We hire out machines for clearing road banks, ditches and neglected ground, and hirers now refuse to walk steep slopes behind a mower.
We need a remote-control tracked flail mower for the hire fleet, steered by one person from a safe distance.

1. Quantity 200 a year, at a purchase price of no more than 9,000 euros each.
2. An 800 mm flail head, for rank grass, bramble and stems up to 20 mm. Hidden stones are normal.
3. Cutting height adjustable by remote control from 30 to 150 mm.
4. It must climb and hold on a 30 degree bank, and travel at 3 km/h or more on the flat.
5. For our trailers and customers' gates: at most 2.0 m long, 1.1 m wide and 850 mm high in any position of its moving parts, and at most 450 kg.
6. Sites have no mains supply; crews carry petrol cans. It must mow for at least one hour at full power between refills.
7. It must drive 200 m on and off a trailer with the cutter's power source shut down. Our depot chargers are 48 V, and the travel supply must suit them.
8. Stuck machines are winched out with the tracks locked. Recovery points must take 4.4 kN pulled forwards and 5 kN pulled rearwards.
9. Hirers will drive a corner of the head into a stump at full pull. It should come back fit to hire.
10. A stop button on the machine, a lost radio link or a broken control wire must stop both travel and cutter power. Releasing the button must restart nothing.
11. A depot fitter with hand tools must be able to adjust the drives, change the oil and swap any battery without lifting out heavy units.
12. It works in mud and wet grass, is hosed down after each hire and is stored outdoors.

# The design

**What a 30 degree bank asks for**

I budget 330 kg, but my running tally of parts is nearer 380 kg, so I check the heavy case too. On the bank, gravity pulls back with 330 x 9.81 x 0.5 = 1.62 kN, or 1.86 kN at 380 kg. Grip sets the hardest shove against a stump: 0.8 x 380 x 9.81 = 3.0 kN.

For bramble I want about 9 kW at the cutter. Electric cutting would use 9 kWh an hour. Lead batteries store 960 Wh in 24.8 kg, so each hour would weigh 230 kg; lithium would be lighter but breaks the price. The cutter therefore gets a 420 cc petrol engine. Hydrostatic tracks on that engine would be simple, but they stop when it stops, and the mower has to leave the trailer with it off. I choose two 48 V motors, fed by a 55 V, 70 A generator belted to the engine, with four 12 V, 20 Ah lead batteries floating on the line. The 450 kg limit has room for lead, and the price asks for it.

The engine sits low between the tracks, the batteries behind it and the head in front. The chassis is a folded tub of 4 mm S235, 508 mm wide. A tube frame would still need a floor and belly guard. At 200 a year nearly everything flat or folded is laser cut, bent and welded, with no press tools. An 8 mm cross member and a 6 mm bulkhead stiffen the tub where track beams and lift load it.

**Turning 1,500 W into pull**

Each track has a 1,500 W motor at 3,000 rpm, giving 4.8 N m. A 30:1 worm reducer passing 75 % makes that 107 N m, and 215 N m at peak. The ten-tooth sprocket moves 600 mm of track per turn, so 100 rpm is 3.6 km/h; 40:1 would give only 2.7. At 95.5 mm radius the two tracks pull 2.24 kN continuously and 4.5 kN at peak. That leaves 0.38 kN for rolling drag on the bank at 380 kg. An in-line gearhead would be more efficient, but each side has 250 mm and the motor alone takes 165. The worm turns the corner, so the motor lies lengthwise.

The sprocket stands 93 mm outside the reducer's output. Overhung, the peak pull of 2.25 kN would bend the 25 mm shaft with 209 N m, about 136 MPa before any track tension. I put a sealed 6204 bearing outboard of the sprocket, in a cup on a bolted outer plate. The shaft is C45, and its 80 mm keys see about 80 MPa at peak torque. On the bank each motor's brake must hold 3.0 N m; its rating is still to be confirmed.

The tracks are stock 150 mm rubber. Their eight wheels are sand cast in grey iron, since 1,600 a year pays for a pattern, and each runs on two sealed bearings. The end axles slide in slots to tension the track.

**Driving a head that moves**

A single belt from engine to rotor fails on geometry: their centres are 725 mm apart with the head down and 683 mm with it fully up. A hydraulic motor would avoid that, but adds a pump, tank and hoses to the price. I put a countershaft on the lift's own axis. Twin belts reach it from the engine, and a second pair goes on to the rotor, so neither length changes. The ratios give 3,600 x 145/140 x 118/160 = 2,750 rpm. A centrifugal clutch lets the engine start with the cutter at rest.

The rotor is a 90 x 5 mm S355 tube with 16 stations, each carrying two hinged flails. Fixed blades would pass every stone's blow to the bearings; these fold back. The tips run at a radius of 146 mm, so at 42 m/s. Flails are cut from 42CrMo4, bent, hardened and ground on both edges, so one piece serves both hands. The journals are ground after welding, to run in line.

The head weighs 91 kg and I allow 20 kg of mud: 111 x 9.81 x 0.262 = 285 N m about the lift axis. One electro-hydraulic rod pulls 6 kN. Its lever is 85 mm with the head right down and 151 mm right up, so it gives at least 510 N m. Its foot sits in a 32 mm slot, so the head can ride up on its skids over bumps. The front flap is clamped by hand with two bolts a side; an actuator there would spend money on a setting made once per job.

**Stumps and winches**

A 32 x 12 mm bar backs the 4 mm hood from the left side plate to a bracket 143 mm short of the right one, and spreads a blow on a corner. A tall stump meets the flap's push bar first. A 25 x 3 mm tube would start to bend at about 1.8 kN if struck in the middle, so the bar is 30 x 5 mm in S355, good for 3.7 kN. For the forward winch I use a hoop of 40 x 25 x 3 tube over the engine. A clamp-on hook has no stated rating, so the line goes to an 8 mm plate eye welded round the hoop's beam, with 24 x 8 mm of steel beside its hole: 23 MPa. It sits 90 mm left of centre, so the left post takes 69 % of 4.4 kN. At a 230 mm lever that is 700 N m on 3.1 cm³, about 226 MPa. S235 would be within 4 % of yielding, so the hoop is S355.

Over 76 mm, 700 N m puts 9.2 kN on a bolt 18 mm off the tube, which the post's 10 mm foot takes at 293 MPa. The bolt is also 18 mm off the tub's wall, so it twists the seat below with 166 N m, and the foot's front end twists it back. A 10 mm seat would yield at 207 MPa in shear and bend the 4 mm wall. At 20 mm the seat sees 60 MPa, and the wall is loaded mainly in its own plane, with about 97 MPa along the seat's 104 mm. Each rear tow eye has 30 x 6 mm of steel beside its hole: 28 MPa at 5 kN.

**Wires, petrol and the fitter's hands**

The silencer and cutter belts are on the right, so the forward loom runs along the left wall. The tank lies behind a steel heat shield, with a roll-over valve in its cap. A separate 12 V battery serves starter, lift and controls.

The stop button feeds every control coil. Opened, it drops the drive contactor, which lets the brakes close, and a relay on the engine that earths the magneto when at rest. A cut in the button's own loop does the same; a cut in the lead to the contactor or to the engine relay stops only the one it serves. A self-holding relay keeps everything off until the operator resets it from the handset.

Assembly starts with the coated tub. Gear motors, track beams, tracks and outer plates follow; then lift rod, generator and engine with the generator's belt; then the lift plate and the head, built aside with its own belts. Engine belts, batteries, tank, controls, hoop and panels close it up. For service, a screw under the tub tensions the engine belts and a nut outside the right wall clamps them, with all guards on. The head belts need the outer guard off, three bolts. A floor hatch reaches the generator belt, and the oil drains through the floor. The drive batteries slide out of the rear as one drawer. It weighs about 27 kg, so each depot is to get a loose shelf for it, not drawn yet, of 3 mm sheet, 350 mm deep and with an end stop. Two pins hang the shelf in the tow eyes, level with the tub's floor, and its cheeks lean on the rear wall 40 mm below the pins. Drawer and shelf turn on the pins with 49 N m, so the cheeks press with 1.2 kN between them.

**Against the list**

The model that follows still lacks the changes called for in 7 and 9 to 12; all of them must be made before it is released.

1. Price: not costed, which must be done before release. Lead batteries, catalogue drives, tool-free sheet work and the hand-set flap serve it.
2. Head: met, 800 mm between side plates; the flails sweep 774. The tracks reach 28 mm further out on each side and flatten that strip uncut; the buyer has still to say whether that will do. Stems of 20 mm: to be tested, as are blows from stones and how far stones fly, which sets the operator's distance.
3. Cutting height: met, 21 mm on the skids to about 200 mm raised.
4. Speed: met at 3.6 km/h. Climb and hold: to be tested. At 380 kg, counting a tenth of the tracks' load square to the bank as drag, it takes 2.19 of the 2.24 kN rated pull, so the motors' heating on a long climb must be worked out. A full-speed climb takes nearly half the engine's power from the cutter, so a speed for mowing uphill must be found. The engine's oiling at 30 degrees also needs proof.
5. Size: met, 1.80 m long with the flap half open, 0.98 m wide, and about 735 mm high with the head fully up, or 775 if it is also pushed up through its float. Mass: met, at 330 kg budgeted or 380 tallied.
6. Running time: to be tested. The tank holds 5.8 litres; at 350 g/kWh the engine burns 4.2 l/h, so 1.4 hours.
7. Engine-off travel: met. With a drag of a tenth of the weight and 60 % efficiency, 200 m takes about 35 Wh of 960, and each metre climbed on the ramp adds 2. The pack is 48 V lead with a 10 A socket; the buyer must confirm that the depot chargers suit both. The generator's charging current has no separate limit, which may shorten battery life, so the battery branch needs a limiter, still to be sized.
8. Recovery: to be tested both ways. By the stresses above, the winch eye, the hoop, its feet and its seats carry 4.4 kN forwards, and the tow eyes 5 kN rearwards.
9. Stumps: missed at the belt guard, otherwise to be tested. Alone, the backing bar would yield under 3.0 kN at a corner, so the folded hood must share the load; its share must be worked out, and the bar thickened if that falls short. The push bar carries 3.0 kN on paper, but is still to be tested at full speed. The belt guard stands 99 mm outside the side plate and may be hit first. It needs a steel bumper ahead of it, still to be sized: 3.0 kN at the guard's outer edge would bend the 6 mm side plate with about 300 N m, so the plate needs stiffening too, and the flap's cheek must still swing past.
10. Stops: the button is met by the circuit, and radio loss is to be tested. Broken wires are missed in part: some breaks stop only travel or only the engine, and a break in one of the two short magneto leads would leave the engine running. The cutter has no brake, and I estimate it coasts for 10 to 20 seconds. An electric clutch-brake on the stop circuit must replace the centrifugal clutch: without current it frees and brakes the cutter, even with a magneto lead broken; its stopping time and 12 V draw need testing. Still to be worked out are the stop that keeps its coil from turning and its feed from the control board. A lost command or a fault at the track controller must release the self-holding relay at any time, and so must lost current to clutch, contactor or engine relay while mowing. For that the command cable needs a core for the fault signal, and the board a way to sense those three currents.
11. Service: met for belts, tracks and oil, and for the 4 kg starter battery, which comes out through the rear door. The drive batteries wait for the depot's shelf to be drawn: it is to carry the open drawer, so that its 6.2 kg batteries lift out singly. The air filter is still blocked: the winch eye overlaps the air cleaner's cover by 35 mm, with about 25 mm between them, so the cover can't lift off. The eye must move to 17 mm left of centre, between the air cleaner and the silencer's cage, where the left post takes only 54 % of the pull.
12. Weather: to be tested. Powder coat, sealed bearings and an IP65 control box are there for it. The track controller and contactor stand outside that box with open terminals, and need a splash cover.

design.py (build123d, millimetres) builds the pieces and their assembly, and ends with product, the parts list, where each made piece names the folder of its shop programs. Its other words: bodies: what moves as one, the first standing still; joins: how the copies of a body hold; joints: a tree, each at 0 in the pose drawn; stops: copies that meet at the end of a range; loops: pins that close a linkage; couples: gears, screws, belts and cables; rolls: how it runs on the floor; cables: drawn only; order: each copy with the way it comes from, and how far; show: about six seconds of the product at work; along: threaded on before the wire is fixed; yearly: how many are made in a year; spec: the ratings, loads, sizes and flows of such a product; drives: what moves each axis; tools: tool points with their payload; harnesses: wires and cables with their ends, holds and runs, cut to length. Part 1 of 6:

FILE: design.py
"""Remote-control tracked flail mower: petrol engine for the cutter, two 48 V track drives, 800 mm head.

x runs to the machine's left, y to its rear, z up. Outlines in side view are (y, z), with a corner radius as a third number.
"""
import math
from collections import defaultdict
from contextlib import contextmanager
from functools import cache

from build123d import *


LEFT, RIGHT, REAR, FRONT, UP, DOWN = (1, 0, 0), (-1, 0, 0), (0, 1, 0), (0, -1, 0), (0, 0, 1), (0, 0, -1)
SIDES = {"left": 1, "right": -1}
BEND_RADIUS = {2: 2, 3: 3, 4: 4, 5: 5, 6: 8}
CLEAR = {3: 3.4, 4: 4.5, 5: 5.5, 6: 6.6, 8: 9, 10: 11, 12: 13.5}
PITCH = {3: 0.5, 4: 0.7, 5: 0.8, 6: 1, 8: 1.25, 10: 1.5, 12: 1.75}
HEXAGON = {6: (10, 4, 5.2, 7), 8: (13, 5.3, 6.8, 9.2), 10: (16, 6.4, 8.4, 11.4), 12: (18, 7.5, 10.8, 14.4)}  # flats, head, nut, lock nut
WASHER = {6: (6.4, 12, 1.6), 8: (8.4, 16, 1.6), 10: (10.5, 20, 2), 12: (13, 24, 2.5)}
END_PLATE_T, END_PLATE_D, AXLE_PLATE_D = 6, 36, 30
CLINCH_HOLE = 8.7
KEYS = {8: (7, 4), 10: (8, 5)}  # DIN 6885 width: height, depth in the shaft
KEY_L, LONG_KEY_L, KEY_PROUD, KEYWAY_DEPTH = 36, 80, 3, 3.3
BEARING_BORE, BEARING_RACE, BEARING_D, BEARING_W = 20, 28.6, 47, 14  # 6204-2RS
BEARING_SEAT, AXLE_D, SHAFT_TIP_D = BEARING_D - 0.02, BEARING_BORE - 0.02, BEARING_BORE + 0.01  # N7, g6, k6

# Chassis
TUB_T, TUB_X, TUB_Z, TUB_FRONT, TUB_REAR = 4, 254, 122, 58, 959
WALL_X, FLOOR_Z = TUB_X - TUB_T, TUB_Z + TUB_T
TUB_TOP = [(TUB_REAR, 478, 5), (450, 478, 20), (TUB_FRONT, 348)]
FRONT_T, FRONT_TOP, FRONT_DIP = 6, 354, 338
FRONT_Y = TUB_FRONT - FRONT_T
REAR_Y, REAR_TOP = TUB_REAR + TUB_T, 440
DRAINS = [(200, 110), (0, 345), (0, 580), *((x, y) for x in (-200, 200) for y in (400, 740))]
CROSS_T, CROSS_Y, CROSS_TOP, BULKHEAD_T, BULKHEAD_SIDE = 8, 219, 186, 6, 225
HATCH_X, HATCH_SPAN, DOOR_LAP = 200, (147, 345), 25
DOOR_SCREWS = [(213, 170), (213, 300), (80, 358), (130, 136)]
ARM_X, ARM_T, ARM_TOP, ARM_R = 138, 20, 258, 28
GUSSET_T, GUSSET_L, GUSSET_H = 6, 140, 72
PAD_T, PAD_SIZE = 6, 124
BED_T, BED_W, BED_BEVEL = 10, 40, 6  # the bevel takes the weld to the cross member, dressed flush under the engine
BEARER_T, BEARER_X, BEARER_TOP, BEARER_RISE, BEARER_SADDLE = 8, 74, FLOOR_Z + 30, 19, (245, 453)
BEARER_EDGE = [(CROSS_Y + CROSS_T, FLOOR_Z), (CROSS_Y + CROSS_T, BEARER_TOP + BEARER_RISE), *((y, BEARER_TOP, 30) for y in BEARER_SADDLE)]  # dips under the crankcase
RAIL_T, RAIL_W, RAIL_Z, RAIL_SPAN, RAIL_HOLE_X = 6, 30, 446, (440, 840), 232
SEAT_T, SEAT_W, SEAT_L, SEAT_Z, HOOP_SEAT_T = 10, 30, 104, 390, 20  # the hoop's bolts twist its seats
BRIDGE_T, BRIDGE_W, BRIDGE_L = 4, 18, 44
BRIDGES = [(500, 385), (350, 354), (150, 290)]
ROD_GROMMET = (55, 290)
GROMMET_HOLE, GROMMET_BORE = 32, 24
TOW_T, TOW_AT, TOW_HOLE, TOW_W, TOW_LAP = 6, (988, 170), 26, 56, 45

# Tracks: 150 x 60 x 36 links
TRACK_X, TRACK_W, TRACK_LINKS, TRACK_PITCH = 340, 150, 36, 60
BAND_T, LUG_H, LUG_ROW, GUIDE_H, GUIDE_GAP = 12, 15, 42, 20, 32
LUG = [(-27, -13), (-19, -13), (-13, -4), (11, -4), (19, -15), (28, -15), (23, 0), (28, 14), (19, 14), (12, 6), (-14, 6), (-21, 12), (-27, 12), (-24, 0)]
WHEEL_D, WHEEL_RIM, WHEEL_WEB, WHEEL_HUB_D, WHEEL_HUB_L, WHEEL_RIM_BORE, WHEEL_SHOULDER = 150, 28, 8, 64, 40, 128, 40
CLIP_GROOVE = (49.5, 2)  # DIN 472
AXLE_Z = LUG_H + BAND_T + WHEEL_D / 2
FRONT_IDLER_Y, ROAD_WHEELS_Y, REAR_IDLER_Y = 34, (272, 512), 765
TAKE_UP, SLACKEN = 15, 35  # both idlers together take up 50 mm of track
SPROCKET_AT, SPROCKET_TEETH, SPROCKET_T, TOOTH_H = (680, 305), 10, 15, 13
SPROCKET_R = SPROCKET_TEETH * TRACK_PITCH / math.tau
SPOKES, SPOKE_L, SPOKE_R, SPOKE_GAP = 5, 26, 64, 34  # the gap is in degrees
TRACK_WHEELS = [(FRONT_IDLER_Y, AXLE_Z, (WHEEL_D + BAND_T) / 2), (REAR_IDLER_Y, AXLE_Z, (WHEEL_D + BAND_T) / 2), (*SPROCKET_AT, SPROCKET_R)]
BEAM_T, BEAM_X, BEAM_TOP, BEAM_WEB, BEAM_ENDS = 5, 385, 196, (185, 725), (-8, 807)
BEAM_LEG = [(BEAM_WEB[0], BEAM_TOP), (BEAM_ENDS[0], 132, 15), (BEAM_ENDS[0], 72, 20), (BEAM_ENDS[1], 72, 20), (BEAM_ENDS[1], 132, 15), (BEAM_WEB[1], BEAM_TOP)]
BEAM_BOLTS = [(y, 145) for y in (250, 400, 595, 690)]
BEAM_WINDOWS = [((318, 140), (348, 140)), ((452, 148), (543, 148))]  # in the inner leg
SPACER_D, SPACER_BORE = 26.9, 20.5
SHORT_SPACER, LONG_SPACER = BEAM_X - BEAM_T - TRACK_X - BEARING_W, TRACK_X - BEARING_W - TUB_X - BEAM_T
ROAD_AXLE_L, IDLER_AXLE_L, AXLE_THREAD, AXLE_HEAD = BEAM_X - TUB_X - 2 * BEAM_T, BEAM_X - TUB_X + 2 * SHORT_SPACER - 1, 26, (28, 4)
PUSH_LUG_T, PUSH_LUG_SIZE, PUSH_LUG_GAP, PUSH_SCREW_L = 12, 26, 56, 80
OUTER_T, OUTER_X, BAR_T, BAR_H, BAR_SPAN = 4, 375, 10, 30, (315, 715)
OUTER_PLATE = [(200, BEAM_TOP + 1, 3), (735, BEAM_TOP + 1, 5), (730, 385, 52), (200, 210, 3)]
OUTER_BOLTS = [(y, BEAM_TOP + 16) for y in (338, 530, 695)]
BAR_LUG_W, BAR_WAIST = 32, 10  # the bar is cut down between its bolts
CUP_D, CUP_L, CUP_PCD, CUP_SEAT, CUP_DEPTH, CUP_HOLE = 76, 18, 62, BEARING_D + 0.02, BEARING_W + 1, 8  # G7: the outer ring floats
HUB_D, HUB_FLANGE_D, HUB_FLANGE_T, HUB_PCD, HUB_X = 48, 96, 12, 76, 260  # the sprocket comes off over the bearing
HUB_L = TRACK_X + SPROCKET_T / 2 - HUB_X

# Track drives: size 063 worm reducer, 110 mm servo flange
REDUCER_W, REDUCER_CENTRES, REDUCER_SPIGOT, REDUCER_PCD, REDUCER_FLANGE, OUTPUT_L, RATIO = 106, 63, 80, 95, 95, 112, 30
REDUCER_X = WALL_X - PAD_T - REDUCER_W / 2
MOTOR_SIZE, MOTOR_L, MOTOR_FLANGE_T, MOTOR_SPIGOT, MOTOR_PCD, MOTOR_SHAFT = 110, 165, 12, 95, 130, 19
MOTOR_GLAND, MOTOR_LEADS = 65, (34, 112)  # power and feedback, from the flange
SHAFT_D, SHAFT_COLLAR_D, SHAFT_X, SHAFT_THREAD = 25, 32, REDUCER_X - OUTPUT_L / 2 + 1, 25
SHAFT_STEPS = (OUTPUT_L - 1, HUB_X - SHAFT_X, OUTER_X - CUP_L - SHAFT_X, OUTER_X - CUP_L + BEARING_W - SHAFT_X)
SHAFT_KEYS = [(SHAFT_STEPS[0] - 45, LONG_KEY_L), (SHAFT_STEPS[1] + HUB_L / 2, LONG_KEY_L)]
HUB_SEAT_D, HUB_GROOVE, HUB_GROOVE_AT = SHAFT_D + 0.03, (23.9, 1.3), SHAFT_STEPS[1] + HUB_L  # r6 in H7; groove: DIN 471

# Head: its own frame has the rotor on the x axis and the skids level
PIVOT, HEAD_PIVOT, RAISED = (-112, 205), (262, 38), 14
LIFT_RANGE = [-20, 27.5]  # the whole stroke of the push rod, whose ends are the stops
HEAD = Pos(0, *PIVOT) * Rot(-RAISED, 0, 0) * Pos(0, -HEAD_PIVOT[0], -HEAD_PIVOT[1])
HEAD_X, PLATE_T, HOOD_T, HOOD_REAR = 400, 6, 4, 172
PLATE_X = HEAD_X + PLATE_T
HOOD = [(-231, 62), (-112, 152), (6, 193), (122, 140), (HOOD_REAR, 45), (HOOD_REAR, -95)]  # the front lip meets the shut flap
EYE_AT, EYE_D = (43, 203), 22
PLATE_FRONT = [(112, 150, 30), (52, 248, 22), (2, 193), (-113, 154), (-238, 60, 25), (-207, -66, 60), (-182, -110, 60), (-128, -152, 20), (205, -152, 10), (232, -131, 20)]
LEFT_PLATE_REAR = [(253, -54, 40), (247, 55, 40), (230, 104, 10)]
RIGHT_PLATE_REAR = [(266, -104, 20), (280, -30, 30), (304, 30, 40), (304, 70, 30), (282, 114, 16)]
STUB_HOLE, STUB_SLOT = 48, 42
SKID_T, SKID_W, SKID_TOP, SKID_BOLTS = 5, 32, -112, [(-120, -130), (175, -130)]
SOLE = [(-140, -150), (-112, -167), (186, -167), (212, -152)]
FLAP_T, FLAP_PIVOT, FLAP_SLOT_R, FLAP_SLOT_END, FLAP_TRAVEL = 3, (-122, 36), 88, 162, 60
FLAP = [(-333, 78), (-286, 131), (-226, 176), (-162, 150)]
CHEEK = [(-329, 66), (-113, 3), (-82, 37, 15), (-119, 153, 6), (-366, 215, 20)]
CHEEK_LIP, PUSH_BAR_AT, PUSH_BAR_D, PUSH_BAR_WALL, PUSH_BAR_L = 17, (-336, 186), 30, 5, 826
SKIRT_T, SKIRT_SPAN, SKIRT_Z, STRIP_T, STRIP_W = 5, (-150, -62), -77, 3, 26
SKIRT_BOLTS = [(x, SKIRT_Z) for x in range(-340, 341, 170)]
UCF_SQUARE, UCF_FLANGE, UCFL_CENTRES, UCFL_FLANGE = 92, 16, 117, 13  # UCF207, UCFL206
ROTOR_D, ROTOR_WALL, ROTOR_L = 90, 5, 760  # drawn tube, EN 10305, bore H9
JOURNAL_D, PLUG_L, PLUG_OUT, IDLE_JOURNAL, DRIVE_JOURNAL = 35, 40, 4, 70, 113
PLUG_D, PLUG_COLLAR_D, PLUG_HOLLOW, PLUG_DRILL, STUB_NECK = ROTOR_D - 2 * ROTOR_WALL - 0.05, 84, (64, 24), 25, (38, 14)
WEIGHT_SIZE, WEIGHT_X = (10, 30), 372
STATION_PITCH, STATION_PHASES, FLAIL_PIVOT_R = 46, (-45, 0, 135, 180), 68  # four balanced groups of four
LUG_T, LUG_W, BUSH_BORE, BUSH_D, BUSH_L, FLAIL_BOLT_L, FLAIL_BOLT_PLAIN = 8, 40, 12.3, 18, 13, 45, 27
FLAIL_T, FLAIL_W, FLAIL_SHANK, FLAIL_BLADE, FLAIL_ANGLE, FLAIL_BEND_R = 6, 40, 35, 56, 42, 18
EDGE_L, EDGE_ANGLE, EDGE_LAND, FLAIL_SWING = 40, 35, 0.5, 107

# Lift
HITCH_T, SHELF_TOP, SHELF_SPAN, SHELF_X = 12, 140, (128.5, 176), 200
SHELF_BOLTS = [(x, 152) for x in (-178, -48, 48, 178)]
HITCH_BAR_H, HITCH_BOLTS = 32, [(x, -10) for x in (-95, 95)]
HITCH_RAMP, HITCH_DROP, HITCH_BELLY = (-148, -166), 12, 22  # the bar's edges step down under the belt trough
RIBS_X, RIB_T = (-140, 0, 140), 6
LIFT_T, LIFT_X, LIFT_BOTTOM = 6, 160, -35
LIFT_WINDOW, LIFT_WINDOW_AT = (140, 90), (25, 58)
LIFT_REAR, LIFT_TOP = HOOD_REAR + HITCH_T + LIFT_T, SHELF_TOP + LIFT_T
EAR_T, EAR_GAP, EAR_R, PIN_D, PIN_HOLE, PIVOT_BUSH_D = 8, 22, 24, 19.95, 20.25, 23
EAR_WAIST, EAR_WINDOW, EAR_WINDOW_AT = (-40, 50, 60), 34, (-42, 2)
PIN_GRIP, PIN_GROOVE, PIN_END, PIN_HEAD = EAR_GAP + 2 * EAR_T + 0.6, (19, 1.3), 5, (28, 3)  # groove: DIN 471
ROD_X, TOWER_PIN, ROD_ANCHOR, ROD_CLOSED, ROD_STROKE = -88, (192, 205), (115, 158), 276, 100
TOWER_WAIST = (18, 24)  # behind and below the pin: clears the ram's shoulder with the head down
FLOAT, ROD_NECK = 32, 64  # the rod's foot slides back in its anchors, and the head rides 13 degrees up
PUMP_OFFSET, PUMP_D, PUMP_END = 67, 66, 268
ROD_SOCKET = (41, PUMP_OFFSET, PUMP_END - 20)

# Cutter drive: 17 mm belts in SPB grooves, 3600 rpm x 145/140 x 118/160 = 2750 rpm
CRANK_AT, CRANK_D, PTO_X, PTO_END, CYLINDER_TILT, CYLINDER_X = (345, 270), 25, -92, -185, 25, 8
ENGINE_FEET = [(x, y) for x in (-48, 48) for y in (-98, 98)]
GROOVE_PITCH, PULLEY_W, ENGINE_BELT_X, HEAD_BELT_X, CHARGE_BELT_X = 19, 44, -195, -475, -107
CLUTCH_D, INPUT_D, OUTPUT_D, ROTOR_PULLEY_D, CHARGE_D, GENERATOR_PULLEY_D = 145, 140, 118, 160, 118, 100
BELT_BACK, BELT_H, BELT_PITCH_W, GROOVE_ANGLE = 3.5, 11, 14, 38
COUNTERSHAFT_D, COUNTERSHAFT_L = 30, ENGINE_BELT_X - HEAD_BELT_X + PULLEY_W
INSERTS, INSERT_SCREW_IN = {"Rotor": (JOURNAL_D, 48, 60, 44.4), "Counter": (COUNTERSHAFT_D, 42, 52, 40.2)}, 5  # bore, collar, balls, height
BRACKET_X, BRACKET_T = -257, 8
JOCKEY_D, JOCKEY_SPAN, JOCKEY_AT, TENSION_T, TENSION_SLOT_R, TENSION_SLOT = 125, (9, 53), (-88, 0), 12, 45, (62, 122)
HEAD_TENSIONER, ENGINE_TENSIONER = Pos(0, 232, -46) * Rot(0, 180, 0), Pos(0, 202, 194) * Rot(16, 0, 0)
ENGINE_SLOT_R, ENGINE_SLOT, GENERATOR_SLOT = 95, (72, 127), (81, 100)
HEAD_CLAMP, ENGINE_CLAMP = 78, 94  # where the clamp bolts stand with new belts; the slots go on for 34 mm of head belt, 42 of engine belt and 25 of charge belt
ENGINE_ARM_X, JACK_AT, JACK_L, JACK_HEEL, SOCKET_HOLE = TENSION_T - WALL_X, (-233, 183), 70, 20, 32
TENSION_BUSH_BORE, TENSION_BUSH_D, TENSION_BUSH_L, TENSION_BUSH_HOLE = 10.2, 15, TENSION_T + 0.3, 15.25
CLAMP_BOLT_L, CLAMP_BOLT_NECK, WELD_NUT = 40, 4, (17, 8)  # DIN 603, DIN 928
SHAFT_COVER_X, SHAFT_COVER_SCREWS_X, SHAFT_COVER_R = (-374, -283), (-352, -305), 48
CLUTCH_GUARD_X, CLUTCH_GUARD_SPAN, GUARD_PLATE_T, GUARD_SEAT_Y, GUARD_SEAT_L = (-213, -96), (240, 445), 3, 360, 46
CLUTCH_GUARD_SCREWS = [(-234, GUARD_SEAT_Y + dy) for dy in (-12, 12)]
GENERATOR_AT, GENERATOR_L, GENERATOR_EARS, GENERATOR_PLATE_T = (548, 232), 165, 80, 6
OIL_PORT, OIL_DRAIN_Y, OIL_HOLE, DIPSTICK_AT = (0, 115, -122), 474, 20, (-40, -10, 180)
FLOOR_HATCH, FLOOR_HATCH_AT, FLOOR_COVER = (112, 150), (-164, 518), (132, 204)
FLOOR_COVER_SCREWS = [(FLOOR_HATCH_AT[0] + x, FLOOR_HATCH_AT[1] + y) for x in (-42, 42) for y in (-89, 89)]
GUARD_T, GUARD_X, GUARD_SPACER_D, GUARD_SPACER_L = 2, -505, 22, 24
GUARD_BACK_X, GUARD_BACK_BOLTS = -PLATE_X - GUARD_SPACER_L - GUARD_T, [(74, 75), (100, -88)]
GUARD = [(-42, 92), (-93, 45), (-93, -45), (-34, -122), (280, -116), (338, 5), (338, 86), (316, 116)]
GUARD_POSTS, POST_D, POST_THREAD = [(100, 58), (178, 66), (62, -88)], 16, 18
POST_L = -GUARD_X - GUARD_T - PLATE_X
COWL_W, COWL_R, COWL_TOP, COWL_SPLIT = PULLEY_W + 6, PIVOT[1] - TUB_Z + GUARD_T, 314, 280
COWL_X = ENGINE_BELT_X - COWL_W / 2, ENGINE_BELT_X + COWL_W / 2
COWL_SCREWS = [(ENGINE_BELT_X + dx, 329) for dx in (-4, 12)]
JOCKEY_WINDOW, TROUGH_END, TROUGH_SCREWS = (66, 196), 252, [(-156, 90), (-156, 200), (-205, 240)]
PAN_SPAN, PAN_DEPTH = (60, 188), 34
BELT_WALL_END, BELT_WALL_TOP, BELT_LID_X, BELT_LID_SCREWS = 262, FRONT_TOP + 2, (-230, -130), [(-159, 341), (-140, 341)]
CAGE_WIRE, CAGE_PITCH, CAGE_RIBS, CAGE_BOWS = 3, 13, 9, 14
CAGE_X, CAGE_Y, CAGE_TOP, CAGE_BEND, CAGE_DROP, CAGE_STRAP_T, CAGE_STRAP_W = (-192, -6), (56, 256), 566, 8, 14, 2, 14
CAGE_FIRST_BOW, CAGE_POSTS_X = CAGE_X[0] + 12, (-148, -14)
TAILPIPE_X, TAILPIPE_AT, CAGE_PORT_W, CAGE_PORT_RIBS = -186, (110, 513), 46, (2, 3, 4)  # three ribs stop at a strap on each side of the pipe
CAGE_PORT_Y = [TAILPIPE_AT[0] + s * CAGE_PORT_W / 2 for s in (-1, 1)]
CAGE_STRAPS_Y, CAGE_SCREWS_X = (CAGE_PORT_Y[0] - CAGE_STRAP_W / 2, CAGE_PORT_Y[1] + CAGE_STRAP_W / 2, 240), [CAGE_FIRST_BOW + CAGE_PITCH * k for k in (4.5, 11.5)]
SILENCER_TOP = CAGE_TOP - CAGE_WIRE / 2 - CAGE_STRAP_T
SHIELD_T, SHIELD_Y, SHIELD_FOOT_Z, SHIELD_TOP, SHIELD_LIP = 4, 276, 410, 568, 20
SHIELD_FOOT, SHIELD_BOLTS, SHIELD_GUSSETS_X = (84, 66), [(x, y) for x in (20, 64) for y in (306, 330)], (5, 79)
SHIELD_RIGHT, FUEL_PUMP_AT, FUEL_PUMP_EARS = -158, (118, 505), [(0, -34), (0, 34)]
SERVO_AT, SERVO_X, SERVO_SCREWS = (322, 522), 158, [(dy, dz) for dy in (-5, 5) for dz in (-24, 24)]
SERVO_CASE, HORN_L, WIRE_OFF = (20, 40), 24, 16  # standard servo size
SHEATH_CLAMP = (SERVO_AT[0] - HORN_L, 493)

# Body
SKIN_T, SKIN_X, SHOULDER_X, NOSE_X, LEDGE_W = 2, TUB_X + 2, 222, 202, 36
NOSE, NOSE_BOTTOM, PEAK, SEAM, TAIL, RIDGE = (FRONT_Y - 2, 361), 203, (627, 549), (712, 530), (REAR_Y + 2, 491), (599, 606)
SEAM_BOTTOM, TAIL_BOTTOM, DECK_END = 388, 398, 985
PANEL_STUDS, QUARTER_STUDS = [(175, 345), (490, 463), (612, 463)], [(852, 463), (925, 463)]  # before and behind the control tray
NOSE_SCREWS = [(226, 343), (239, 266)]
LID_SCREW_X, COVER_SCREWS_Y, DECK_SCREWS_Y = 200, (400, 566), (650, 900)
COVER_FRONT, COVER_NOTCH = 305, [(194, 370), (158, 457)]
SLOT_W, SLOT_PITCH, SLOT_FIELD = 10, 27, (8, 182, 36, 122, 148)  # from and to across; from, to and to at the sides, down the slope
PANEL_SCREWS = [(x, 418) for x in (-210, -70, 70, 210)]
HOOP_Y, HOOP_TUBE, HOOP_FOOT_T, HOOP_BOLT_GAP, HOOP_BOLT_X = 281, (40, 25, 3), 10, 76, 232
HOOP = [(234, SEAT_Z + HOOP_FOOT_T), (234, 546), (160, 620)]  # centre line
WINCH_EYE_X, WINCH_EYE_T, WINCH_EYE_W, WINCH_EYE_REACH, WINCH_EYE_RIM = 90, 8, 50, 48, 12
BEACON_Y, BEACON_D, BEACON_PCD, BEACON_BASE, BEACON_H = 830, 80, 56, 18, 52

# Fuel and electrics
TANK_T, TANK_X, TANK_SPAN, TANK_H, TANK_DAM, TANK_SCREWS_Y = 2, 170, (385, 625), 78, 8, (460, 590)
FILLER_AT, FILLER_D, FILLER_BORE, FILLER_H, FILLER_THREAD, FILLER_PITCH, COCK_AT = (120, 420), 42, 34, 24, 12, 2, (0, 448)
OUTLET_BOSS, OUTLET_PITCH, PICKUP_REACH, STRAINER = (20, 34, 10), 1.5, 150, (16, 30)
COCK_Z, COCK_NIPPLE, COCK_H, COCK_PLUG_D = RAIL_Z + TANK_H + OUTLET_BOSS[2], (0, -28, 10), 16, 10
HOSE_BORE, HOSE_D, HOSE_CLIP_W = 5, 9, 6  # NBR fuel line, DIN 73379
SPIGOT_BORE, SPIGOT_D, BARB_D, SPIGOT_L = 3.4, 5.2, 6, 14
BATTERY, BATTERY_Y, TERMINAL_X, TERMINAL_Y, TERMINAL_H, CRADLE_T = (181, 77, 167), 679.5, 76, -24, 3, 2
BATTERY_GAP, BATTERY_PAD, STRAP_GAP, STRAP_PAD_T = 3, (50, 130, 5), 7, 10  # sponge pads, squeezed into these gaps, take up cases 2 mm over or under size
BATTERY_ROW = [BATTERY_Y + k * (BATTERY[1] + BATTERY_GAP) for k in range(4)]
BATTERY_TOP = FLOOR_Z + CRADLE_T + BATTERY[2]
BATTERY_FRONT, CRADLE_LIP, CRADLE_PLAY = BATTERY_Y - BATTERY[1] / 2, 25, 1.5
CRADLE_X, CRADLE_SPAN = BATTERY[0] / 2 + CRADLE_T + CRADLE_PLAY, (BATTERY_FRONT - CRADLE_T - BATTERY_GAP, REAR_Y)
CRADLE_SCREWS, BULKHEAD_Y, GUIDE_T, GUIDE_SIZE = [(x, BATTERY_TOP + 30) for x in (-27, 27)], CRADLE_SPAN[0] - 1, 4, (130, 18)
STARTER_BATTERY, STARTER_AT, STARTER_TERMINAL_X = (150, 87, 130), (150, 858), 60
STARTER_TOP, STARTER_GROMMET, FLOOR_BRIDGES_Y = FLOOR_Z + CRADLE_T + STARTER_BATTERY[2], (112, 152), (690, 560)
STRAP_T, STRAP_W, STRAP_FOOT, STRAP_PLAY, STRAP_BRIDGES_Y = 4, 35, 40, 2.5, (735, 815)
STRAP_Z, STRAP_RIB_X, STRAP_RIB_SPAN, STRAP_RIB_H = BATTERY_TOP + STRAP_GAP, -12, (650, 936), 12
STRAP_BOLT, STARTER_BOLT = (0, STRAP_Z + 26), (STARTER_AT[1], STARTER_TOP + 26)
MINUS_POST_AT, MINUS_POST_H, MINUS_POST_FOOT, MINUS_POST_SCREWS = (6, 905), 20, 4.5, [(0, -19), (0, 19)]
TERMINAL_Z, LINK_T, RING_T = BATTERY_TOP + TERMINAL_H, 2, 1
TRAY_T, TRAY_X, TRAY_SPAN, TRAY_WALL, TRAY_SCREWS_Y = 2, 242, (632, 836), 95, (700, 815)
TRAY_Z = RAIL_Z + TRAY_T
TRAY_GROMMET = (-118, 665)
TRAY_TIES_X, TRAY_TIE_Y, TRAY_LIP, LIP_TIES = (35, -40, -115), 818, 44, [(58, -30), (22, -30)]
CONTROLLER, CONTROLLER_AT = (150, 110, 56), (-5, 714)
CONTROLLER_SCREWS = [(x, y) for x in (-20, 20) for y in (-62, 62)]
CONTACTOR_AT, CONTACTOR_H, CONTACTOR_SCREWS = (-180, 760), 52, [(0, -34), (0, 34)]
BOX, BOX_AT, BOX_WALL, BOX_LID_H, BOX_BOSS, BOX_SCREWS = (120, 200, 75), (160, 736), 3, 15, 9, [(x, y) for x in (-54, 54) for y in (-94, 94)]
GLAND_PLATE, GLAND_Z, LOOM_GLAND, GLANDS_X = 8, 60, (-32, -70), {"drives": -40, "contactor": -20, "beacon": 0, "aerial": 20, "stop": 40}
RECEIVER_AT, RECEIVER_SCREWS = (20, -70), [(0, -16), (0, 16)]  # in the box, as is the board
BOARD, BOARD_AT = (110, 120, 1.6), (0, 20)
BOARD_HOLES = [(x, y) for x in (-50, 50) for y in (-55, 55)]
BOARD_PLUGS = {"J1": (-42, -46), "J2": (-3, -47.5), "J3": (16, -48), "J4": (32, -48), "J5": (-40, 48), "J7": (-20, 48), "J8": (-4, 48), "J6": (34, 48)}  # pin 1
PLUG_PEGS = [(-5.2, -6), (10.9, -6)]  # Mega-Fit 2x2 header
SWITCH_Z, STOP_X, ISOLATOR_X, CHARGE_X, AERIAL_X, SWITCH_HOLE = 500, 190, -115, -20, 120, 22.3  # IEC 60947-5-1 panel hole


# Sketches and features that the pieces share

def side(x):
    """The plane at x, with (y, z) as its axes; it faces left."""
    return Plane.YZ.offset(x)


def across(y):
    """The plane at y, with (x, z) as its axes; it faces forward."""
    return Plane.XZ.offset(-y)


def level(z):
    return Plane.XY.offset(z)


def polar(radius, angle, centre=(0, 0)):
    return centre[0] + radius * math.cos(math.radians(angle)), centre[1] + radius * math.sin(math.radians(angle))


def bolt_circle(diameter, count, first=45, centre=(0, 0)):
    return [polar(diameter / 2, first + 360 * k / count, centre) for k in range(count)]


def shifted(spots, by):
    return [(u + by[0], v + by[1]) for u, v in spots]


def both_sides(half):
    """A half outline or a list of spots, followed by its mirror image."""
    return [*half, *((-c[0], *c[1:]) for c in reversed(half))]


def height_at(y, a, b):
    return a[1] + (b[1] - a[1]) * (y - a[0]) / (b[0] - a[0])


def outline(plane, corners):
    with BuildSketch(plane) as sketch:
        Polygon(*(c[:2] for c in corners), align=None)
        for u, v, radius in (c for c in corners if len(c) == 3):
            fillet(sketch.vertices().sort_by_distance((u, v, 0))[0], radius)
    return sketch.sketch


def circles(plane, diameter, spots=((0, 0),)):
    with BuildSketch(plane) as sketch:
        with Locations(*spots):
            Circle(diameter / 2)
    return sketch.sketch


def pads(plane, width, height, radius=0, spots=((0, 0),)):
    with BuildSketch(plane) as sketch:
        with Locations(*spots):
            RectangleRounded(width, height, radius) if radius else Rectangle(width, height)
    return sketch.sketch


def slots(plane, width, spans):
    with BuildSketch(plane) as sketch:
        for a, b in spans:
            with Locations(((a[0] + b[0]) / 2, (a[1] + b[1]) / 2)):
                SlotCenterToCenter(math.dist(a, b), width, rotation=math.degrees(math.atan2(b[1] - a[1], b[0] - a[0])))
    return sketch.sketch


def curved_slot(plane, width, centre, radius, start, sweep_angle):
    with BuildSketch(plane) as sketch:
        with BuildLine(mode=Mode.PRIVATE):
            arc = CenterArc(centre, radius, start, sweep_angle)
        SlotArc(arc, width)
    return sketch.sketch


def hexagon(plane, flats):
    with BuildSketch(plane) as sketch:
        RegularPolygon(flats / 2, 6, major_radius=False)
    return sketch.sketch


def cut(sketch, depth, both=False):
    extrude(sketch, depth, both=both, mode=Mode.SUBTRACT)


def turned(profile, mode=Mode.ADD):
    """Revolves (radius, z) corners about z."""
    revolve(outline(Plane.XZ, profile), Axis.Z, mode=mode)


def keyseat(diameter, width, z, length):
    half = (length - width) / 2
    cut(slots(side(diameter / 2 - KEYS[width][1]), width, [((0, z - half), (0, z + half))]), width)


def keyed_bore(diameter, width, z0, z1):
    reach = diameter / 2 + KEYWAY_DEPTH
    cut(circles(level(z0), diameter), z1 - z0)
    cut(pads(level(z0), reach, width, spots=[(reach / 2, 0)]), z1 - z0)


def at_x(x, corners):
    return [(x, *c) for c in corners]


def strips(profile, x0, x1):
    """The facets of a sheet that has one side view from x0 to x1."""
    return [[(x0, *a), (x1, *a), (x1, *b), (x0, *b)] for a, b in zip(profile, profile[1:])]


class Facet:
    """One flat of a folded sheet: its sharp corners, and how far bends and seams set each edge back."""

    def __init__(self, corners):
        self.corners, self.points = corners, [Vector(*c[:3]) for c in corners]
        pairs = list(zip(self.points, self.points[1:] + self.points[:1]))
        self.normal = sum((a.cross(b) for a, b in pairs), Vector()).normalized()
        self.ways = [(b - a).normalized() for a, b in pairs]
        self.setbacks, self.joined = [0] * len(corners), set()

    def corner(self, k):
        k %= len(self.points)
        before, after = self.ways[k - 1], self.ways[k]
        return self.points[k] + (after * self.setbacks[k - 1] - before * self.setbacks[k]) / before.cross(after).dot(self.normal)

    def bend_span(self, k, relief):
        """The ends of the bend along edge k; a relief parts it from a bend or seam on the next edge."""
        before, after = ((k + step) % len(self.points) in self.joined for step in (-1, 1))
        return self.corner(k) + self.ways[k] * relief * before, self.corner(k + 1) - self.ways[k] * relief * after

    def meets(self, other):
        """The numbers of the two edges along which the facets meet."""
        for i, (a, way) in enumerate(zip(self.points, self.ways)):
            length = (self.points[(i + 1) % len(self.points)] - a).length
            for j, p in enumerate(other.points):
                ends = p - a, other.points[(j + 1) % len(other.points)] - a
                low, high = sorted(e.dot(way) for e in ends)
                if all(e.cross(way).length < 1e-4 for e in ends) and min(high, length) - max(low, 0) > 1:
                    return i, j

    def sketch(self):
        plane = Plane(self.points[0], self.ways[0], self.normal)
        return outline(plane, [(*tuple(plane.to_local_coords(self.corner(k)))[:2], *c[3:]) for k, c in enumerate(self.corners)])


def fold(thickness, outward, facets, radius=None, seam=0.2):
    """Sheet-metal feature. The first facet faces outward, with the metal behind it. Each further facet is a flange,
    bent from the first one that it meets; where it meets another, an open seam is left for the weld."""
    radius, flats, bends = radius or BEND_RADIUS[thickness], [], []
    for corners in facets:
        flat = Facet(corners)
        parent, *others = [f for f in flats if f.meets(flat)] or [None]
        if parent:
            i, j = parent.meets(flat)
        if parent.ways[i].dot(flat.ways[j]) > 0 if parent else flat.normal.dot(Vector(outward)) < 0:
            flat = Facet(corners[::-1])
        for other in [parent, *others] if parent else []:
            i, j = other.meets(flat)
            angle, convex = other.normal.get_angle(flat.normal), other.normal.cross(flat.normal).dot(other.ways[i]) > 0
            tangent = math.tan(math.radians(angle / 2))
            other.setbacks[i] = flat.setbacks[j] = (radius + thickness * convex) * tangent if other is parent else thickness * tangent + seam
            other.joined.add(i)
            flat.joined.add(j)
            if other is parent:
                bends.append((parent, i, flat, j, angle, convex))
        flats.append(flat)
    for k, flat in enumerate(flats):
        if k:
            parent, i, _, j, angle, convex = bends[k - 1]
            start, way, inward = parent.corner(i), parent.ways[i], -parent.normal
            ends = zip(parent.bend_span(i, thickness), flat.bend_span(j, thickness)[::-1])
            a, b = (start + way * inner((p - start).dot(way) for p in pair) for inner, pair in zip((max, min), ends))
            axis = Axis(a + inward * (thickness + radius), way) if convex else Axis(a - inward * radius, -way)
            revolve(Face(Wire.make_polygon([a, b, b + inward * thickness, a + inward * thickness])), axis, angle)
        extrude(flat.sketch(), -thickness)


def other_hand(piece):
    with BuildPart() as part:
        mirror(piece, Plane.YZ)
    return part.part


def wraps(wheels):
    """For a belt round (y, z, radius) wheels, anticlockwise: each wheel with the angles at which the belt meets and leaves it.
    A wheel with a negative radius presses on the belt's back."""
    leaves = [math.degrees(math.atan2(b[1] - a[1], b[0] - a[0]) - math.acos((a[2] - b[2]) / math.dist(a[:2], b[:2])))
              for a, b in zip(wheels, wheels[1:] + wheels[:1])]
    return [(w[:2], w[2], leaves[k - 1], leaves[k - 1] + (leaves[k] - leaves[k - 1]) % math.copysign(360, w[2])) for k, w in enumerate(wheels)]


def belt_line(wheels):
    arcs = [[(0, *polar(radius, a, centre)) for a in (on, (on + off) / 2, off)] for centre, radius, on, off in wraps(wheels)]
    with BuildLine() as line:
        for before, arc in zip(arcs[-1:] + arcs, arcs):
            Line(before[2], arc[0])
            ThreePointArc(*arc)
    return line.wire()


def on_belt(wheels, distance):
    """The plane that lies on the belt, facing outward, that far past the last wheel."""
    arcs = wraps(wheels)
    for (last, last_radius, _, _), (centre, radius, on, off) in zip(arcs[-1:] + arcs, arcs):
        start = polar(last_radius, on, last)
        straight, arc = math.dist(start, polar(radius, on, centre)), radius * math.radians(off - on)
        if distance <= straight + arc:
            angle = on + math.degrees(max(distance - straight, 0) / radius)
            spot = polar(distance, on + 90, start) if distance < straight else polar(radius, angle, centre)
            return Plane((0, *spot), LEFT, (0, *polar(1, angle)))
        distance -= straight + arc


def bent_wire(points, diameter, radius, mode=Mode.ADD):
    with BuildLine() as path:
        FilletPolyline(*points, radius=radius)
    sweep(circles(Plane(points[0], z_dir=Vector(points[1]) - Vector(points[0])), diameter), path.wire(), mode=mode)


def spigot(tip, out, length):
    """A barbed spigot for the fuel line."""
    plane, r = Plane(tip, z_dir=out), SPIGOT_D / 2
    profile = [(SPIGOT_BORE / 2, 0), (r - 0.3, 0), (BARB_D / 2, -4), (r, -4.5), (r, -length), (SPIGOT_BORE / 2, -length)]
    revolve(outline(Plane(tip, plane.x_dir, -plane.y_dir), profile), Axis(tip, out))


# Chassis, welded

def make_tub():
    wall = [(TUB_FRONT, TUB_Z), (TUB_REAR, TUB_Z), *TUB_TOP]
    with BuildPart() as part:
        fold(TUB_T, DOWN, [*strips(wall[:2], -TUB_X, TUB_X), at_x(TUB_X, wall), at_x(-TUB_X, wall)])
        cut(circles(side(0), CLEAR[12], BEAM_BOLTS), TUB_X, both=True)
        cut(circles(side(0), SHAFT_COLLAR_D + 8, [SPROCKET_AT]), TUB_X, both=True)
        cut(circles(side(0), CLEAR[8], bolt_circle(REDUCER_PCD, 4, centre=SPROCKET_AT)), TUB_X, both=True)
        cut(circles(side(0), 7, PANEL_STUDS + QUARTER_STUDS), TUB_X, both=True)
        cut(circles(level(TUB_Z), CLEAR[10], shifted(ENGINE_FEET, (0, CRANK_AT[0]))), TUB_T)
        cut(circles(side(WALL_X), CLEAR[8], [STARTER_BOLT]), TUB_T)
        cut(circles(level(TUB_Z), 11, DRAINS), TUB_T)
        cut(circles(level(TUB_Z), OIL_HOLE, [(0, OIL_DRAIN_Y)]), TUB_T)
        cut(pads(level(TUB_Z), COWL_W, JOCKEY_WINDOW[1] - JOCKEY_WINDOW[0], 4, [(ENGINE_BELT_X, sum(JOCKEY_WINDOW) / 2)]), TUB_T)  # the jockey swings down to free the belts
        cut(circles(level(TUB_Z), CLEAR[10], [JACK_AT]), TUB_T)
        cut(circles(side(-TUB_X), CLEAR[10], [ENGINE_ARM_CLAMP]), TUB_T)
        cut(pads(level(TUB_Z), *FLOOR_HATCH, 25, [FLOOR_HATCH_AT]), TUB_T)  # for a hand and a ratchet on the generator's bolts and belt
        cut(circles(level(TUB_Z), CLINCH_HOLE, TROUGH_SCREWS + FLOOR_COVER_SCREWS), TUB_T)
    return part.part


def make_front_wall():
    gap = PUMP_D / 2 + 3
    edge = [(-TUB_X + 2, TUB_Z, 6), (TUB_X - 2, TUB_Z, 6), (TUB_X - 2, FRONT_TOP, 4), (110, FRONT_TOP, 20), (80, FRONT_DIP, 20), (ROD_X + gap, FRONT_DIP, 6),
            (ROD_X + gap, 160, 12), (ROD_X - gap, 160, 12), (ROD_X - gap, FRONT_TOP, 6), (-TUB_X + 2, FRONT_TOP, 4)]
    plane = across(TUB_FRONT)
    with BuildPart() as part:
        extrude(outline(plane, edge), FRONT_T)
        cut(pads(plane, COWL_W, 174, 4, [(ENGINE_BELT_X, 223)]), FRONT_T)  # belt window
        cut(circles(plane, GROMMET_HOLE, [ROD_GROMMET]), FRONT_T)
        cut(circles(plane, 6, both_sides(NOSE_SCREWS) + COWL_SCREWS + BELT_LID_SCREWS), FRONT_T)
    return part.part


def make_rear_wall():
    plane = across(REAR_Y)
    with BuildPart() as part:
        extrude(outline(plane, both_sides([(TUB_X, TUB_Z, 8), (TUB_X, REAR_TOP, 3)])), TUB_T)
        cut(outline(plane, both_sides([(CRADLE_X + 1, FLOOR_Z), (CRADLE_X + 1, HATCH_SPAN[0], 5), *((HATCH_X, z, 5) for z in HATCH_SPAN)])), TUB_T)
        cut(circles(plane, CLINCH_HOLE, PANEL_SCREWS + both_sides(DOOR_SCREWS)), TUB_T)
    return part.part


def make_tow_eye():
    half, back = TOW_W / 2, TUB_REAR - TOW_LAP - TOW_AT[0]
    with BuildPart() as part:
        extrude(outline(side(0), [(back, -half, 5), (half, -half, half - 2), (half, half, half - 2), (back, half, 5)]), TOW_T / 2, both=True)
        cut(circles(side(0), TOW_HOLE), TOW_T, both=True)
    return part.part


def make_battery_door():  # the battery cradle slides out through it
    plane = across(REAR_Y)
    with BuildPart() as part:
        extrude(pads(plane, 2 * (HATCH_X + DOOR_LAP), HATCH_SPAN[1] - HATCH_SPAN[0] + 2 * DOOR_LAP, 5, [(0, sum(HATCH_SPAN) / 2)]), -SKIN_T)
        cut(slots(plane, 8, [((s * 105, z), (s * 185, z)) for s in (1, -1) for z in range(170, 251, 20)]), -SKIN_T)
        cut(circles(plane, CLEAR[6], both_sides(DOOR_SCREWS) + CRADLE_SCREWS), -SKIN_T)
        cut(circles(plane, 16, [STRAP_BOLT]), -SKIN_T)
    return part.part


TUB_CORNER = [(WALL_X - 8, FLOOR_Z), (WALL_X, FLOOR_Z + 8)]


def make_cross_member():  # with the bulkhead it takes the moments of the track beams and the lift
    with BuildPart() as part:
        extrude(outline(across(CROSS_Y), both_sides([*TUB_CORNER, (WALL_X, CROSS_TOP)])), -CROSS_T)
        cut(circles(across(CROSS_Y), 26, [(x, (FLOOR_Z + CROSS_TOP) / 2) for x in range(-40, 96, 45)]), -CROSS_T)
    return part.part


def make_arm_rib():  # carries a pivot arm on to the cross member
    with BuildPart() as part:
        extrude(outline(side(0), [(TUB_FRONT, FLOOR_Z), (CROSS_Y, FLOOR_Z), (CROSS_Y, CROSS_TOP), (TUB_FRONT + 10, ARM_TOP), (TUB_FRONT, ARM_TOP)]), CROSS_T / 2, both=True)
        cut(outline(side(0), [(TUB_FRONT + 20, FLOOR_Z + 18, 10), (CROSS_Y - 25, FLOOR_Z + 18, 8), (CROSS_Y - 25, CROSS_TOP - 22, 8), (TUB_FRONT + 20, ARM_TOP - 40, 10)]), CROSS_T, both=True)
    return part.part


def make_belt_wall():  # parts the belts and their jockey from the open engine bay
    with BuildPart() as part:
        extrude(outline(side(0), [(TUB_FRONT, FLOOR_Z + 10), (CROSS_Y - 10, FLOOR_Z + 10), (CROSS_Y - 10, CROSS_TOP + 2, 4), (BELT_WALL_END, CROSS_TOP + 2, 4),
                                  (BELT_WALL_END, BELT_WALL_TOP, 4), (TUB_FRONT, BELT_WALL_TOP)]), -GUARD_T)
    return part.part


def make_bulkhead():
    plane = across(BULKHEAD_Y)
    with BuildPart() as part:
        extrude(outline(plane, both_sides([*TUB_CORNER, (WALL_X, BULKHEAD_SIDE), (85, BULKHEAD_SIDE, 6), (STRAP_W / 2 + 8, STRAP_Z + 20, 6)])), BULKHEAD_T)
        cut(pads(plane, STRAP_W + 3, STRAP_T + 3, 1, [(0, STRAP_Z + STRAP_T / 2 - 1)]), BULKHEAD_T)  # takes the tip of the battery strap
        cut(circles(plane, GROMMET_HOLE, [STARTER_GROMMET]), BULKHEAD_T)
        cut(outline(plane, both_sides([(70, FLOOR_Z + 22, 10), (62, BULKHEAD_SIDE - 18, 10), (16, BATTERY_TOP - 22, 10)])), BULKHEAD_T)
        cut(circles(plane, 50, [(x, 172) for x in (-200, -130, 190)]), BULKHEAD_T)
    return part.part


def make_pivot_arm():
    reach, top = FRONT_Y - PIVOT[0], ARM_TOP - PIVOT[1]
    with BuildPart() as part:
        extrude(outline(side(0), [(reach, -ARM_R), (reach, top), (5, top, 20), (-ARM_R, 15, 25), (-ARM_R, -ARM_R, 25)]), ARM_T / 2, both=True)
        cut(circles(side(0), PIVOT_BUSH_D), ARM_T, both=True)
    return part.part


def make_arm_gusset():
    with BuildPart() as part:
        extrude(outline(side(0), [(0, 0), (0, GUSSET_H), (-8, GUSSET_H), (-GUSSET_L, 6), (-GUSSET_L, 0)]), GUSSET_T / 2, both=True)
    return part.part


def make_rod_anchor():  # spans from the front wall to the cross member; the head's weight hangs on the front end of its slot
    front, rear, drop = TUB_FRONT - ROD_ANCHOR[0], CROSS_Y - ROD_ANCHOR[0], FLOOR_Z - ROD_ANCHOR[1]
    with BuildPart() as part:
        extrude(outline(side(0), [(front, drop), (rear, drop), (rear, 24), (-21, 24, 20), (-26, -6), (front, -6)]), EAR_T / 2, both=True)
        cut(slots(side(0), PIN_HOLE, [((0, 0), (FLOAT, 0))]), EAR_T, both=True)
    return part.part


def make_reducer_pad():
    with BuildPart() as part:
        extrude(pads(level(0), PAD_SIZE, PAD_SIZE, 15), PAD_T)
        cut(circles(level(0), REDUCER_SPIGOT + 0.4), PAD_T)
        cut(circles(level(0), CLEAR[8], bolt_circle(REDUCER_PCD, 4)), PAD_T)
    return part.part


def make_engine_bed():  # spans from the generator plate to the bearer
    right = PTO_X + GENERATOR_PLATE_T
    with BuildPart() as part:
        extrude(pads(level(0), BEARER_X - right, BED_W, spots=[((BEARER_X + right) / 2, 0)]), BED_T)
        chamfer(part.edges().group_by(Axis.Z)[-1].sort_by(Axis.Y)[0], BED_BEVEL)
        cut(circles(level(0), CLEAR[10], both_sides([(ENGINE_FEET[0][0], 0)])), BED_T)
    return part.part


def make_engine_bearer():  # carries the left ends of the beds on to the cross member and the bulkhead
    back, crest = BULKHEAD_Y - BULKHEAD_T, (BEARER_SADDLE[1] + BEARER_RISE, BEARER_TOP + BEARER_RISE, 10)
    with BuildPart() as part:
        extrude(outline(side(0), [*BEARER_EDGE, crest, (GENERATOR_AT[0] - 20, BEARER_TOP, 100), (back, BEARER_TOP), (back, FLOOR_Z)]), BEARER_T)
    return part.part


def make_rail():
    with BuildPart() as part:
        extrude(pads(level(0), RAIL_W, RAIL_SPAN[1] - RAIL_SPAN[0], spots=[(-RAIL_W / 2, sum(RAIL_SPAN) / 2)]), RAIL_T / 2, both=True)
        cut(circles(level(0), 6, [(RAIL_HOLE_X - WALL_X, y) for y in TANK_SCREWS_Y + TRAY_SCREWS_Y]), RAIL_T, both=True)
    return part.part


def make_hoop_seat():
    with BuildPart() as part:
        extrude(pads(level(0), SEAT_W, SEAT_L, spots=[(-SEAT_W / 2, 0)]), -HOOP_SEAT_T)
        cut(circles(level(0), 8, [(HOOP_BOLT_X - WALL_X, s * HOOP_BOLT_GAP / 2) for s in (1, -1)]), -HOOP_SEAT_T)
    return part.part


def make_tie_bridge():
    with BuildPart() as part:
        extrude(outline(level(0), both_sides([(7, BRIDGE_W - 7, 2), (7, 0), (BRIDGE_L / 2, 0), (BRIDGE_L / 2, BRIDGE_W, 4)])), -BRIDGE_T)
    return part.part


def make_tensioner_pad():
    pivot, clamp = ENGINE_ARM_BOLTS
    with BuildPart() as part:
        extrude(slots(side(0), 28, [ENGINE_ARM_BOLTS]), TENSION_T)
        cut(circles(side(0), 10, [pivot]), TENSION_T)
        cut(circles(side(0), CLEAR[10], [clamp]), TENSION_T)
    return part.part


def make_generator_plate():  # welded to floor and bulkhead; its toe is the engine's right bearer; the generator swings on its lower bolt and is clamped in the slot
    foot, back, pivot, (start, end) = FLOOR_Z - GENERATOR_AT[1], BULKHEAD_Y - BULKHEAD_T - GENERATOR_AT[0], (0, -GENERATOR_EARS), GENERATOR_SLOT
    top, knee, front = GENERATOR_EARS + 18, BULKHEAD_SIDE - GENERATOR_AT[1], -72
    toe = [(y - GENERATOR_AT[0], z - GENERATOR_AT[1], *radius) for y, z, *radius in reversed(BEARER_EDGE)]
    instep = (front, toe[0][1] + front - toe[0][0], 30)
    with BuildPart() as part:
        extrude(outline(side(0), [(back - 8, foot), (back, foot + 8), (back, knee, 4), (42, top, 15), (-44, top, 15), (front, 20, 30), instep, *toe]), GENERATOR_PLATE_T)
        cut(circles(side(0), GENERATOR_PULLEY_D + 12), GENERATOR_PLATE_T)
        cut(circles(side(0), CLEAR[10], [pivot]), GENERATOR_PLATE_T)
        cut(curved_slot(side(0), CLEAR[10], pivot, 2 * GENERATOR_EARS, start, end - start), GENERATOR_PLATE_T)
    return part.part


def make_floor_cover():
    with BuildPart() as part:
        extrude(pads(level(TUB_Z), *FLOOR_COVER, 12, [FLOOR_HATCH_AT]), -GUARD_PLATE_T)
        cut(circles(level(TUB_Z), CLEAR[6], FLOOR_COVER_SCREWS), -GUARD_PLATE_T)
    return part.part

def make_battery_cradle():  # a drawer: the pack is linked and strapped on the bench
    x, (y0, y1), floor = CRADLE_X, CRADLE_SPAN, FLOOR_Z
    wall = [(y0, floor), (y1, floor), (y1, floor + CRADLE_LIP), (y0, floor + CRADLE_LIP)]
    ends = [both_sides([(x, y, floor), (x, y, floor + CRADLE_LIP), (half + 10, y, floor + CRADLE_LIP + 10, 10), (half, y, STRAP_Z + over, 6)])
            for y, half, over in ((y0, 30, 18), (y1, 38, STRAP_FOOT))]
    with BuildPart() as part:
        fold(CRADLE_T, DOWN, [*strips(wall[:2], -x, x), at_x(x, wall), at_x(-x, wall), *ends])
        cut(pads(across(y0), STRAP_W + 1, STRAP_T + 2, spots=[(0, STRAP_Z + STRAP_T / 2 - 1)]), -CRADLE_T)
        cut(circles(across(y1), CLEAR[8], [STRAP_BOLT]), CRADLE_T)
        cut(circles(across(y1), CLINCH_HOLE, CRADLE_SCREWS), CRADLE_T)
    return part.part


def make_cradle_guide():
    length, height = GUIDE_SIZE
    with BuildPart() as part:
        extrude(outline(side(0), [(0, 0), (length, 0), (length, height, 8), (0, height)]), GUIDE_T / 2, both=True)
    return part.part


def make_starter_cradle():
    y, x = (size / 2 + CRADLE_T + CRADLE_PLAY for size in STARTER_BATTERY[:2])
    floor = [(-x, -y), (x, -y), (x, y), (-x, y)]
    with BuildPart() as part:
        fold(CRADLE_T, DOWN, [[(*c, 0) for c in floor], *([(*a, 0), (*b, 0), (*b, CRADLE_LIP), (*a, CRADLE_LIP)] for a, b in zip(floor, floor[1:] + floor[:1]))])
    return part.part


# Track units

@cache
def make_left_track_beam():
    middle, half = (TUB_X + BEAM_X) / 2, (BEAM_X - TUB_X) / 2
    spans = [((y - s * TAKE_UP, AXLE_Z), (y + s * SLACKEN, AXLE_Z)) for y, s in ((FRONT_IDLER_Y, 1), (REAR_IDLER_Y, -1))]
    with BuildPart() as part:
        fold(BEAM_T, UP, [*strips([(y, BEAM_TOP) for y in BEAM_WEB], TUB_X, BEAM_X), at_x(BEAM_X, BEAM_LEG), at_x(TUB_X, BEAM_LEG)])
        cut(circles(side(middle), CLEAR[12], [(y, AXLE_Z) for y in ROAD_WHEELS_Y]), half, both=True)
        cut(slots(side(middle), BEARING_BORE + 0.4, spans), half, both=True)
        cut(circles(side(TUB_X), CLEAR[12], BEAM_BOLTS), BEAM_T)
        cut(slots(side(TUB_X), 44, BEAM_WINDOWS), BEAM_T)
    return part.part


def make_right_track_beam():
    return other_hand(make_left_track_beam())


def make_push_lug():
    half = PUSH_LUG_SIZE / 2
    with BuildPart() as part:
        extrude(outline(level(0), [(-half, -half), (half, -half, 8), (half, half, 8), (-half, half)]), PUSH_LUG_T)
        cut(circles(level(0), 10), PUSH_LUG_T)
    return part.part


def make_plate_bar():
    y0, y1 = BAR_SPAN
    with BuildPart() as part:
        extrude(outline(side(0), [(y0, BEAM_TOP), (y1, BEAM_TOP), (y1, BEAM_TOP + BAR_H, 6), (y0, BEAM_TOP + BAR_H, 6)]), BAR_T / 2, both=True)
        for (a, _), (b, _) in zip(OUTER_BOLTS, OUTER_BOLTS[1:]):
            cut(pads(side(0), b - a - BAR_LUG_W, 2 * (BAR_H - BAR_WAIST), 8, [((a + b) / 2, BEAM_TOP + BAR_H)]), BAR_T, both=True)
        cut(circles(side(0), 8, OUTER_BOLTS), BAR_T, both=True)
    return part.part


def make_outer_plate():
    with BuildPart() as part:
        extrude(outline(side(0), OUTER_PLATE), OUTER_T / 2, both=True)
        cut(circles(side(0), CLEAR[8], OUTER_BOLTS), OUTER_T, both=True)
        cut(circles(side(0), CUP_HOLE, bolt_circle(CUP_PCD, 3, 90, SPROCKET_AT)), OUTER_T, both=True)
        cut(slots(side(0), 7, [((y, 218), (y + 14, 256)) for y in range(410, 451, 20)]), OUTER_T, both=True)
    return part.part


def wheel_section(stock=0):
    """The upper half of the wheel's section, from the hub's end to the rim's side; the dish stays as cast."""
    draft = math.tan(math.radians(8))
    hub, rim, web = WHEEL_HUB_L / 2, WHEEL_RIM / 2, WHEEL_WEB / 2
    return [(WHEEL_HUB_D / 2 - draft * stock, hub + stock), (WHEEL_HUB_D / 2 + draft * (hub - web), web, 5),
            (WHEEL_RIM_BORE / 2 - draft * (rim - web), web, 5), (WHEEL_RIM_BORE / 2, rim)]


def make_wheel():
    upper = [*wheel_section(), (WHEEL_D / 2, WHEEL_RIM / 2)]
    end, seat, groove = WHEEL_HUB_L / 2, BEARING_SEAT / 2, CLIP_GROOVE[0] / 2
    with BuildPart() as part:
        turned([(WHEEL_SHOULDER / 2, end), *upper, *((c[0], -c[1], *c[2:]) for c in reversed(upper)), (WHEEL_SHOULDER / 2, -end)])
        turned([(0, -BEARING_W), (seat, -BEARING_W), (seat, end - 1), (seat + 1, end), (0, end)], Mode.SUBTRACT)
        cut(circles(level(BEARING_W), 2 * groove), CLIP_GROOVE[1])
    return part.part


def make_road_axle():
    with BuildPart() as part:
        extrude(circles(level(0), AXLE_D), ROAD_AXLE_L)
        chamfer(part.edges().filter_by(GeomType.CIRCLE), 1)
        cut(circles(level(0), 12), AXLE_THREAD)
        cut(circles(level(ROAD_AXLE_L), 12), -AXLE_THREAD)
    return part.part


def make_idler_axle():  # its head lies inboard
    with BuildPart() as part:
        extrude(circles(level(0), AXLE_HEAD[0]), -AXLE_HEAD[1])
        extrude(circles(level(0), AXLE_D), IDLER_AXLE_L)
        chamfer(part.edges().sort_by(Axis.Z)[-1], 1)
        cut(circles(level(IDLER_AXLE_L), 12), -AXLE_THREAD)
    return part.part


def ring(bore, diameter, length):
    with BuildPart() as part:
        extrude(circles(level(0), diameter), length)
        cut(circles(level(0), bore), length)
    return part.part


def make_end_plate():
    return ring(CLEAR[10], END_PLATE_D, END_PLATE_T)


def make_axle_plate():
    return ring(CLEAR[12], AXLE_PLATE_D, END_PLATE_T)


def make_short_spacer():
    return ring(SPACER_BORE, SPACER_D, SHORT_SPACER)


def make_long_spacer():
    return ring(SPACER_BORE, SPACER_D, LONG_SPACER)


def make_sprocket():
    root = SPROCKET_R - BAND_T / 2
    tooth = outline(level(0), [(root - 4, -15), (root + TOOTH_H, -7, 5), (root + TOOTH_H, 7, 5), (root - 4, 15)])
    with BuildPart() as part:
        with BuildSketch():
            Circle(root)
            with PolarLocations(0, SPROCKET_TEETH):
                add(tooth)
        extrude(amount=SPROCKET_T)
        cut(circles(level(0), HUB_D + 0.4), SPROCKET_T)
        cut(circles(level(0), CLEAR[10], bolt_circle(HUB_PCD, 4)), SPROCKET_T)
        for k in range(SPOKES):
            cut(curved_slot(level(0), SPOKE_L, (0, 0), SPOKE_R, 360 * k / SPOKES, SPOKE_GAP), SPROCKET_T)
    return part.part


def make_sprocket_hub():
    seat = HUB_L - SPROCKET_T
    with BuildPart() as part:
        extrude(circles(level(0), HUB_D), HUB_L)
        extrude(circles(level(seat), HUB_FLANGE_D), -HUB_FLANGE_T)
        cut(circles(level(0), SHAFT_D), HUB_L)
        ends = part.edges().filter_by(GeomType.CIRCLE).group_by(Axis.Z)
        chamfer(ends[0] + ends[-1], 1)
        keyed_bore(SHAFT_D, 8, 0, HUB_L)
        cut(circles(level(seat), 10, bolt_circle(HUB_PCD, 4)), -HUB_FLANGE_T)
    return part.part
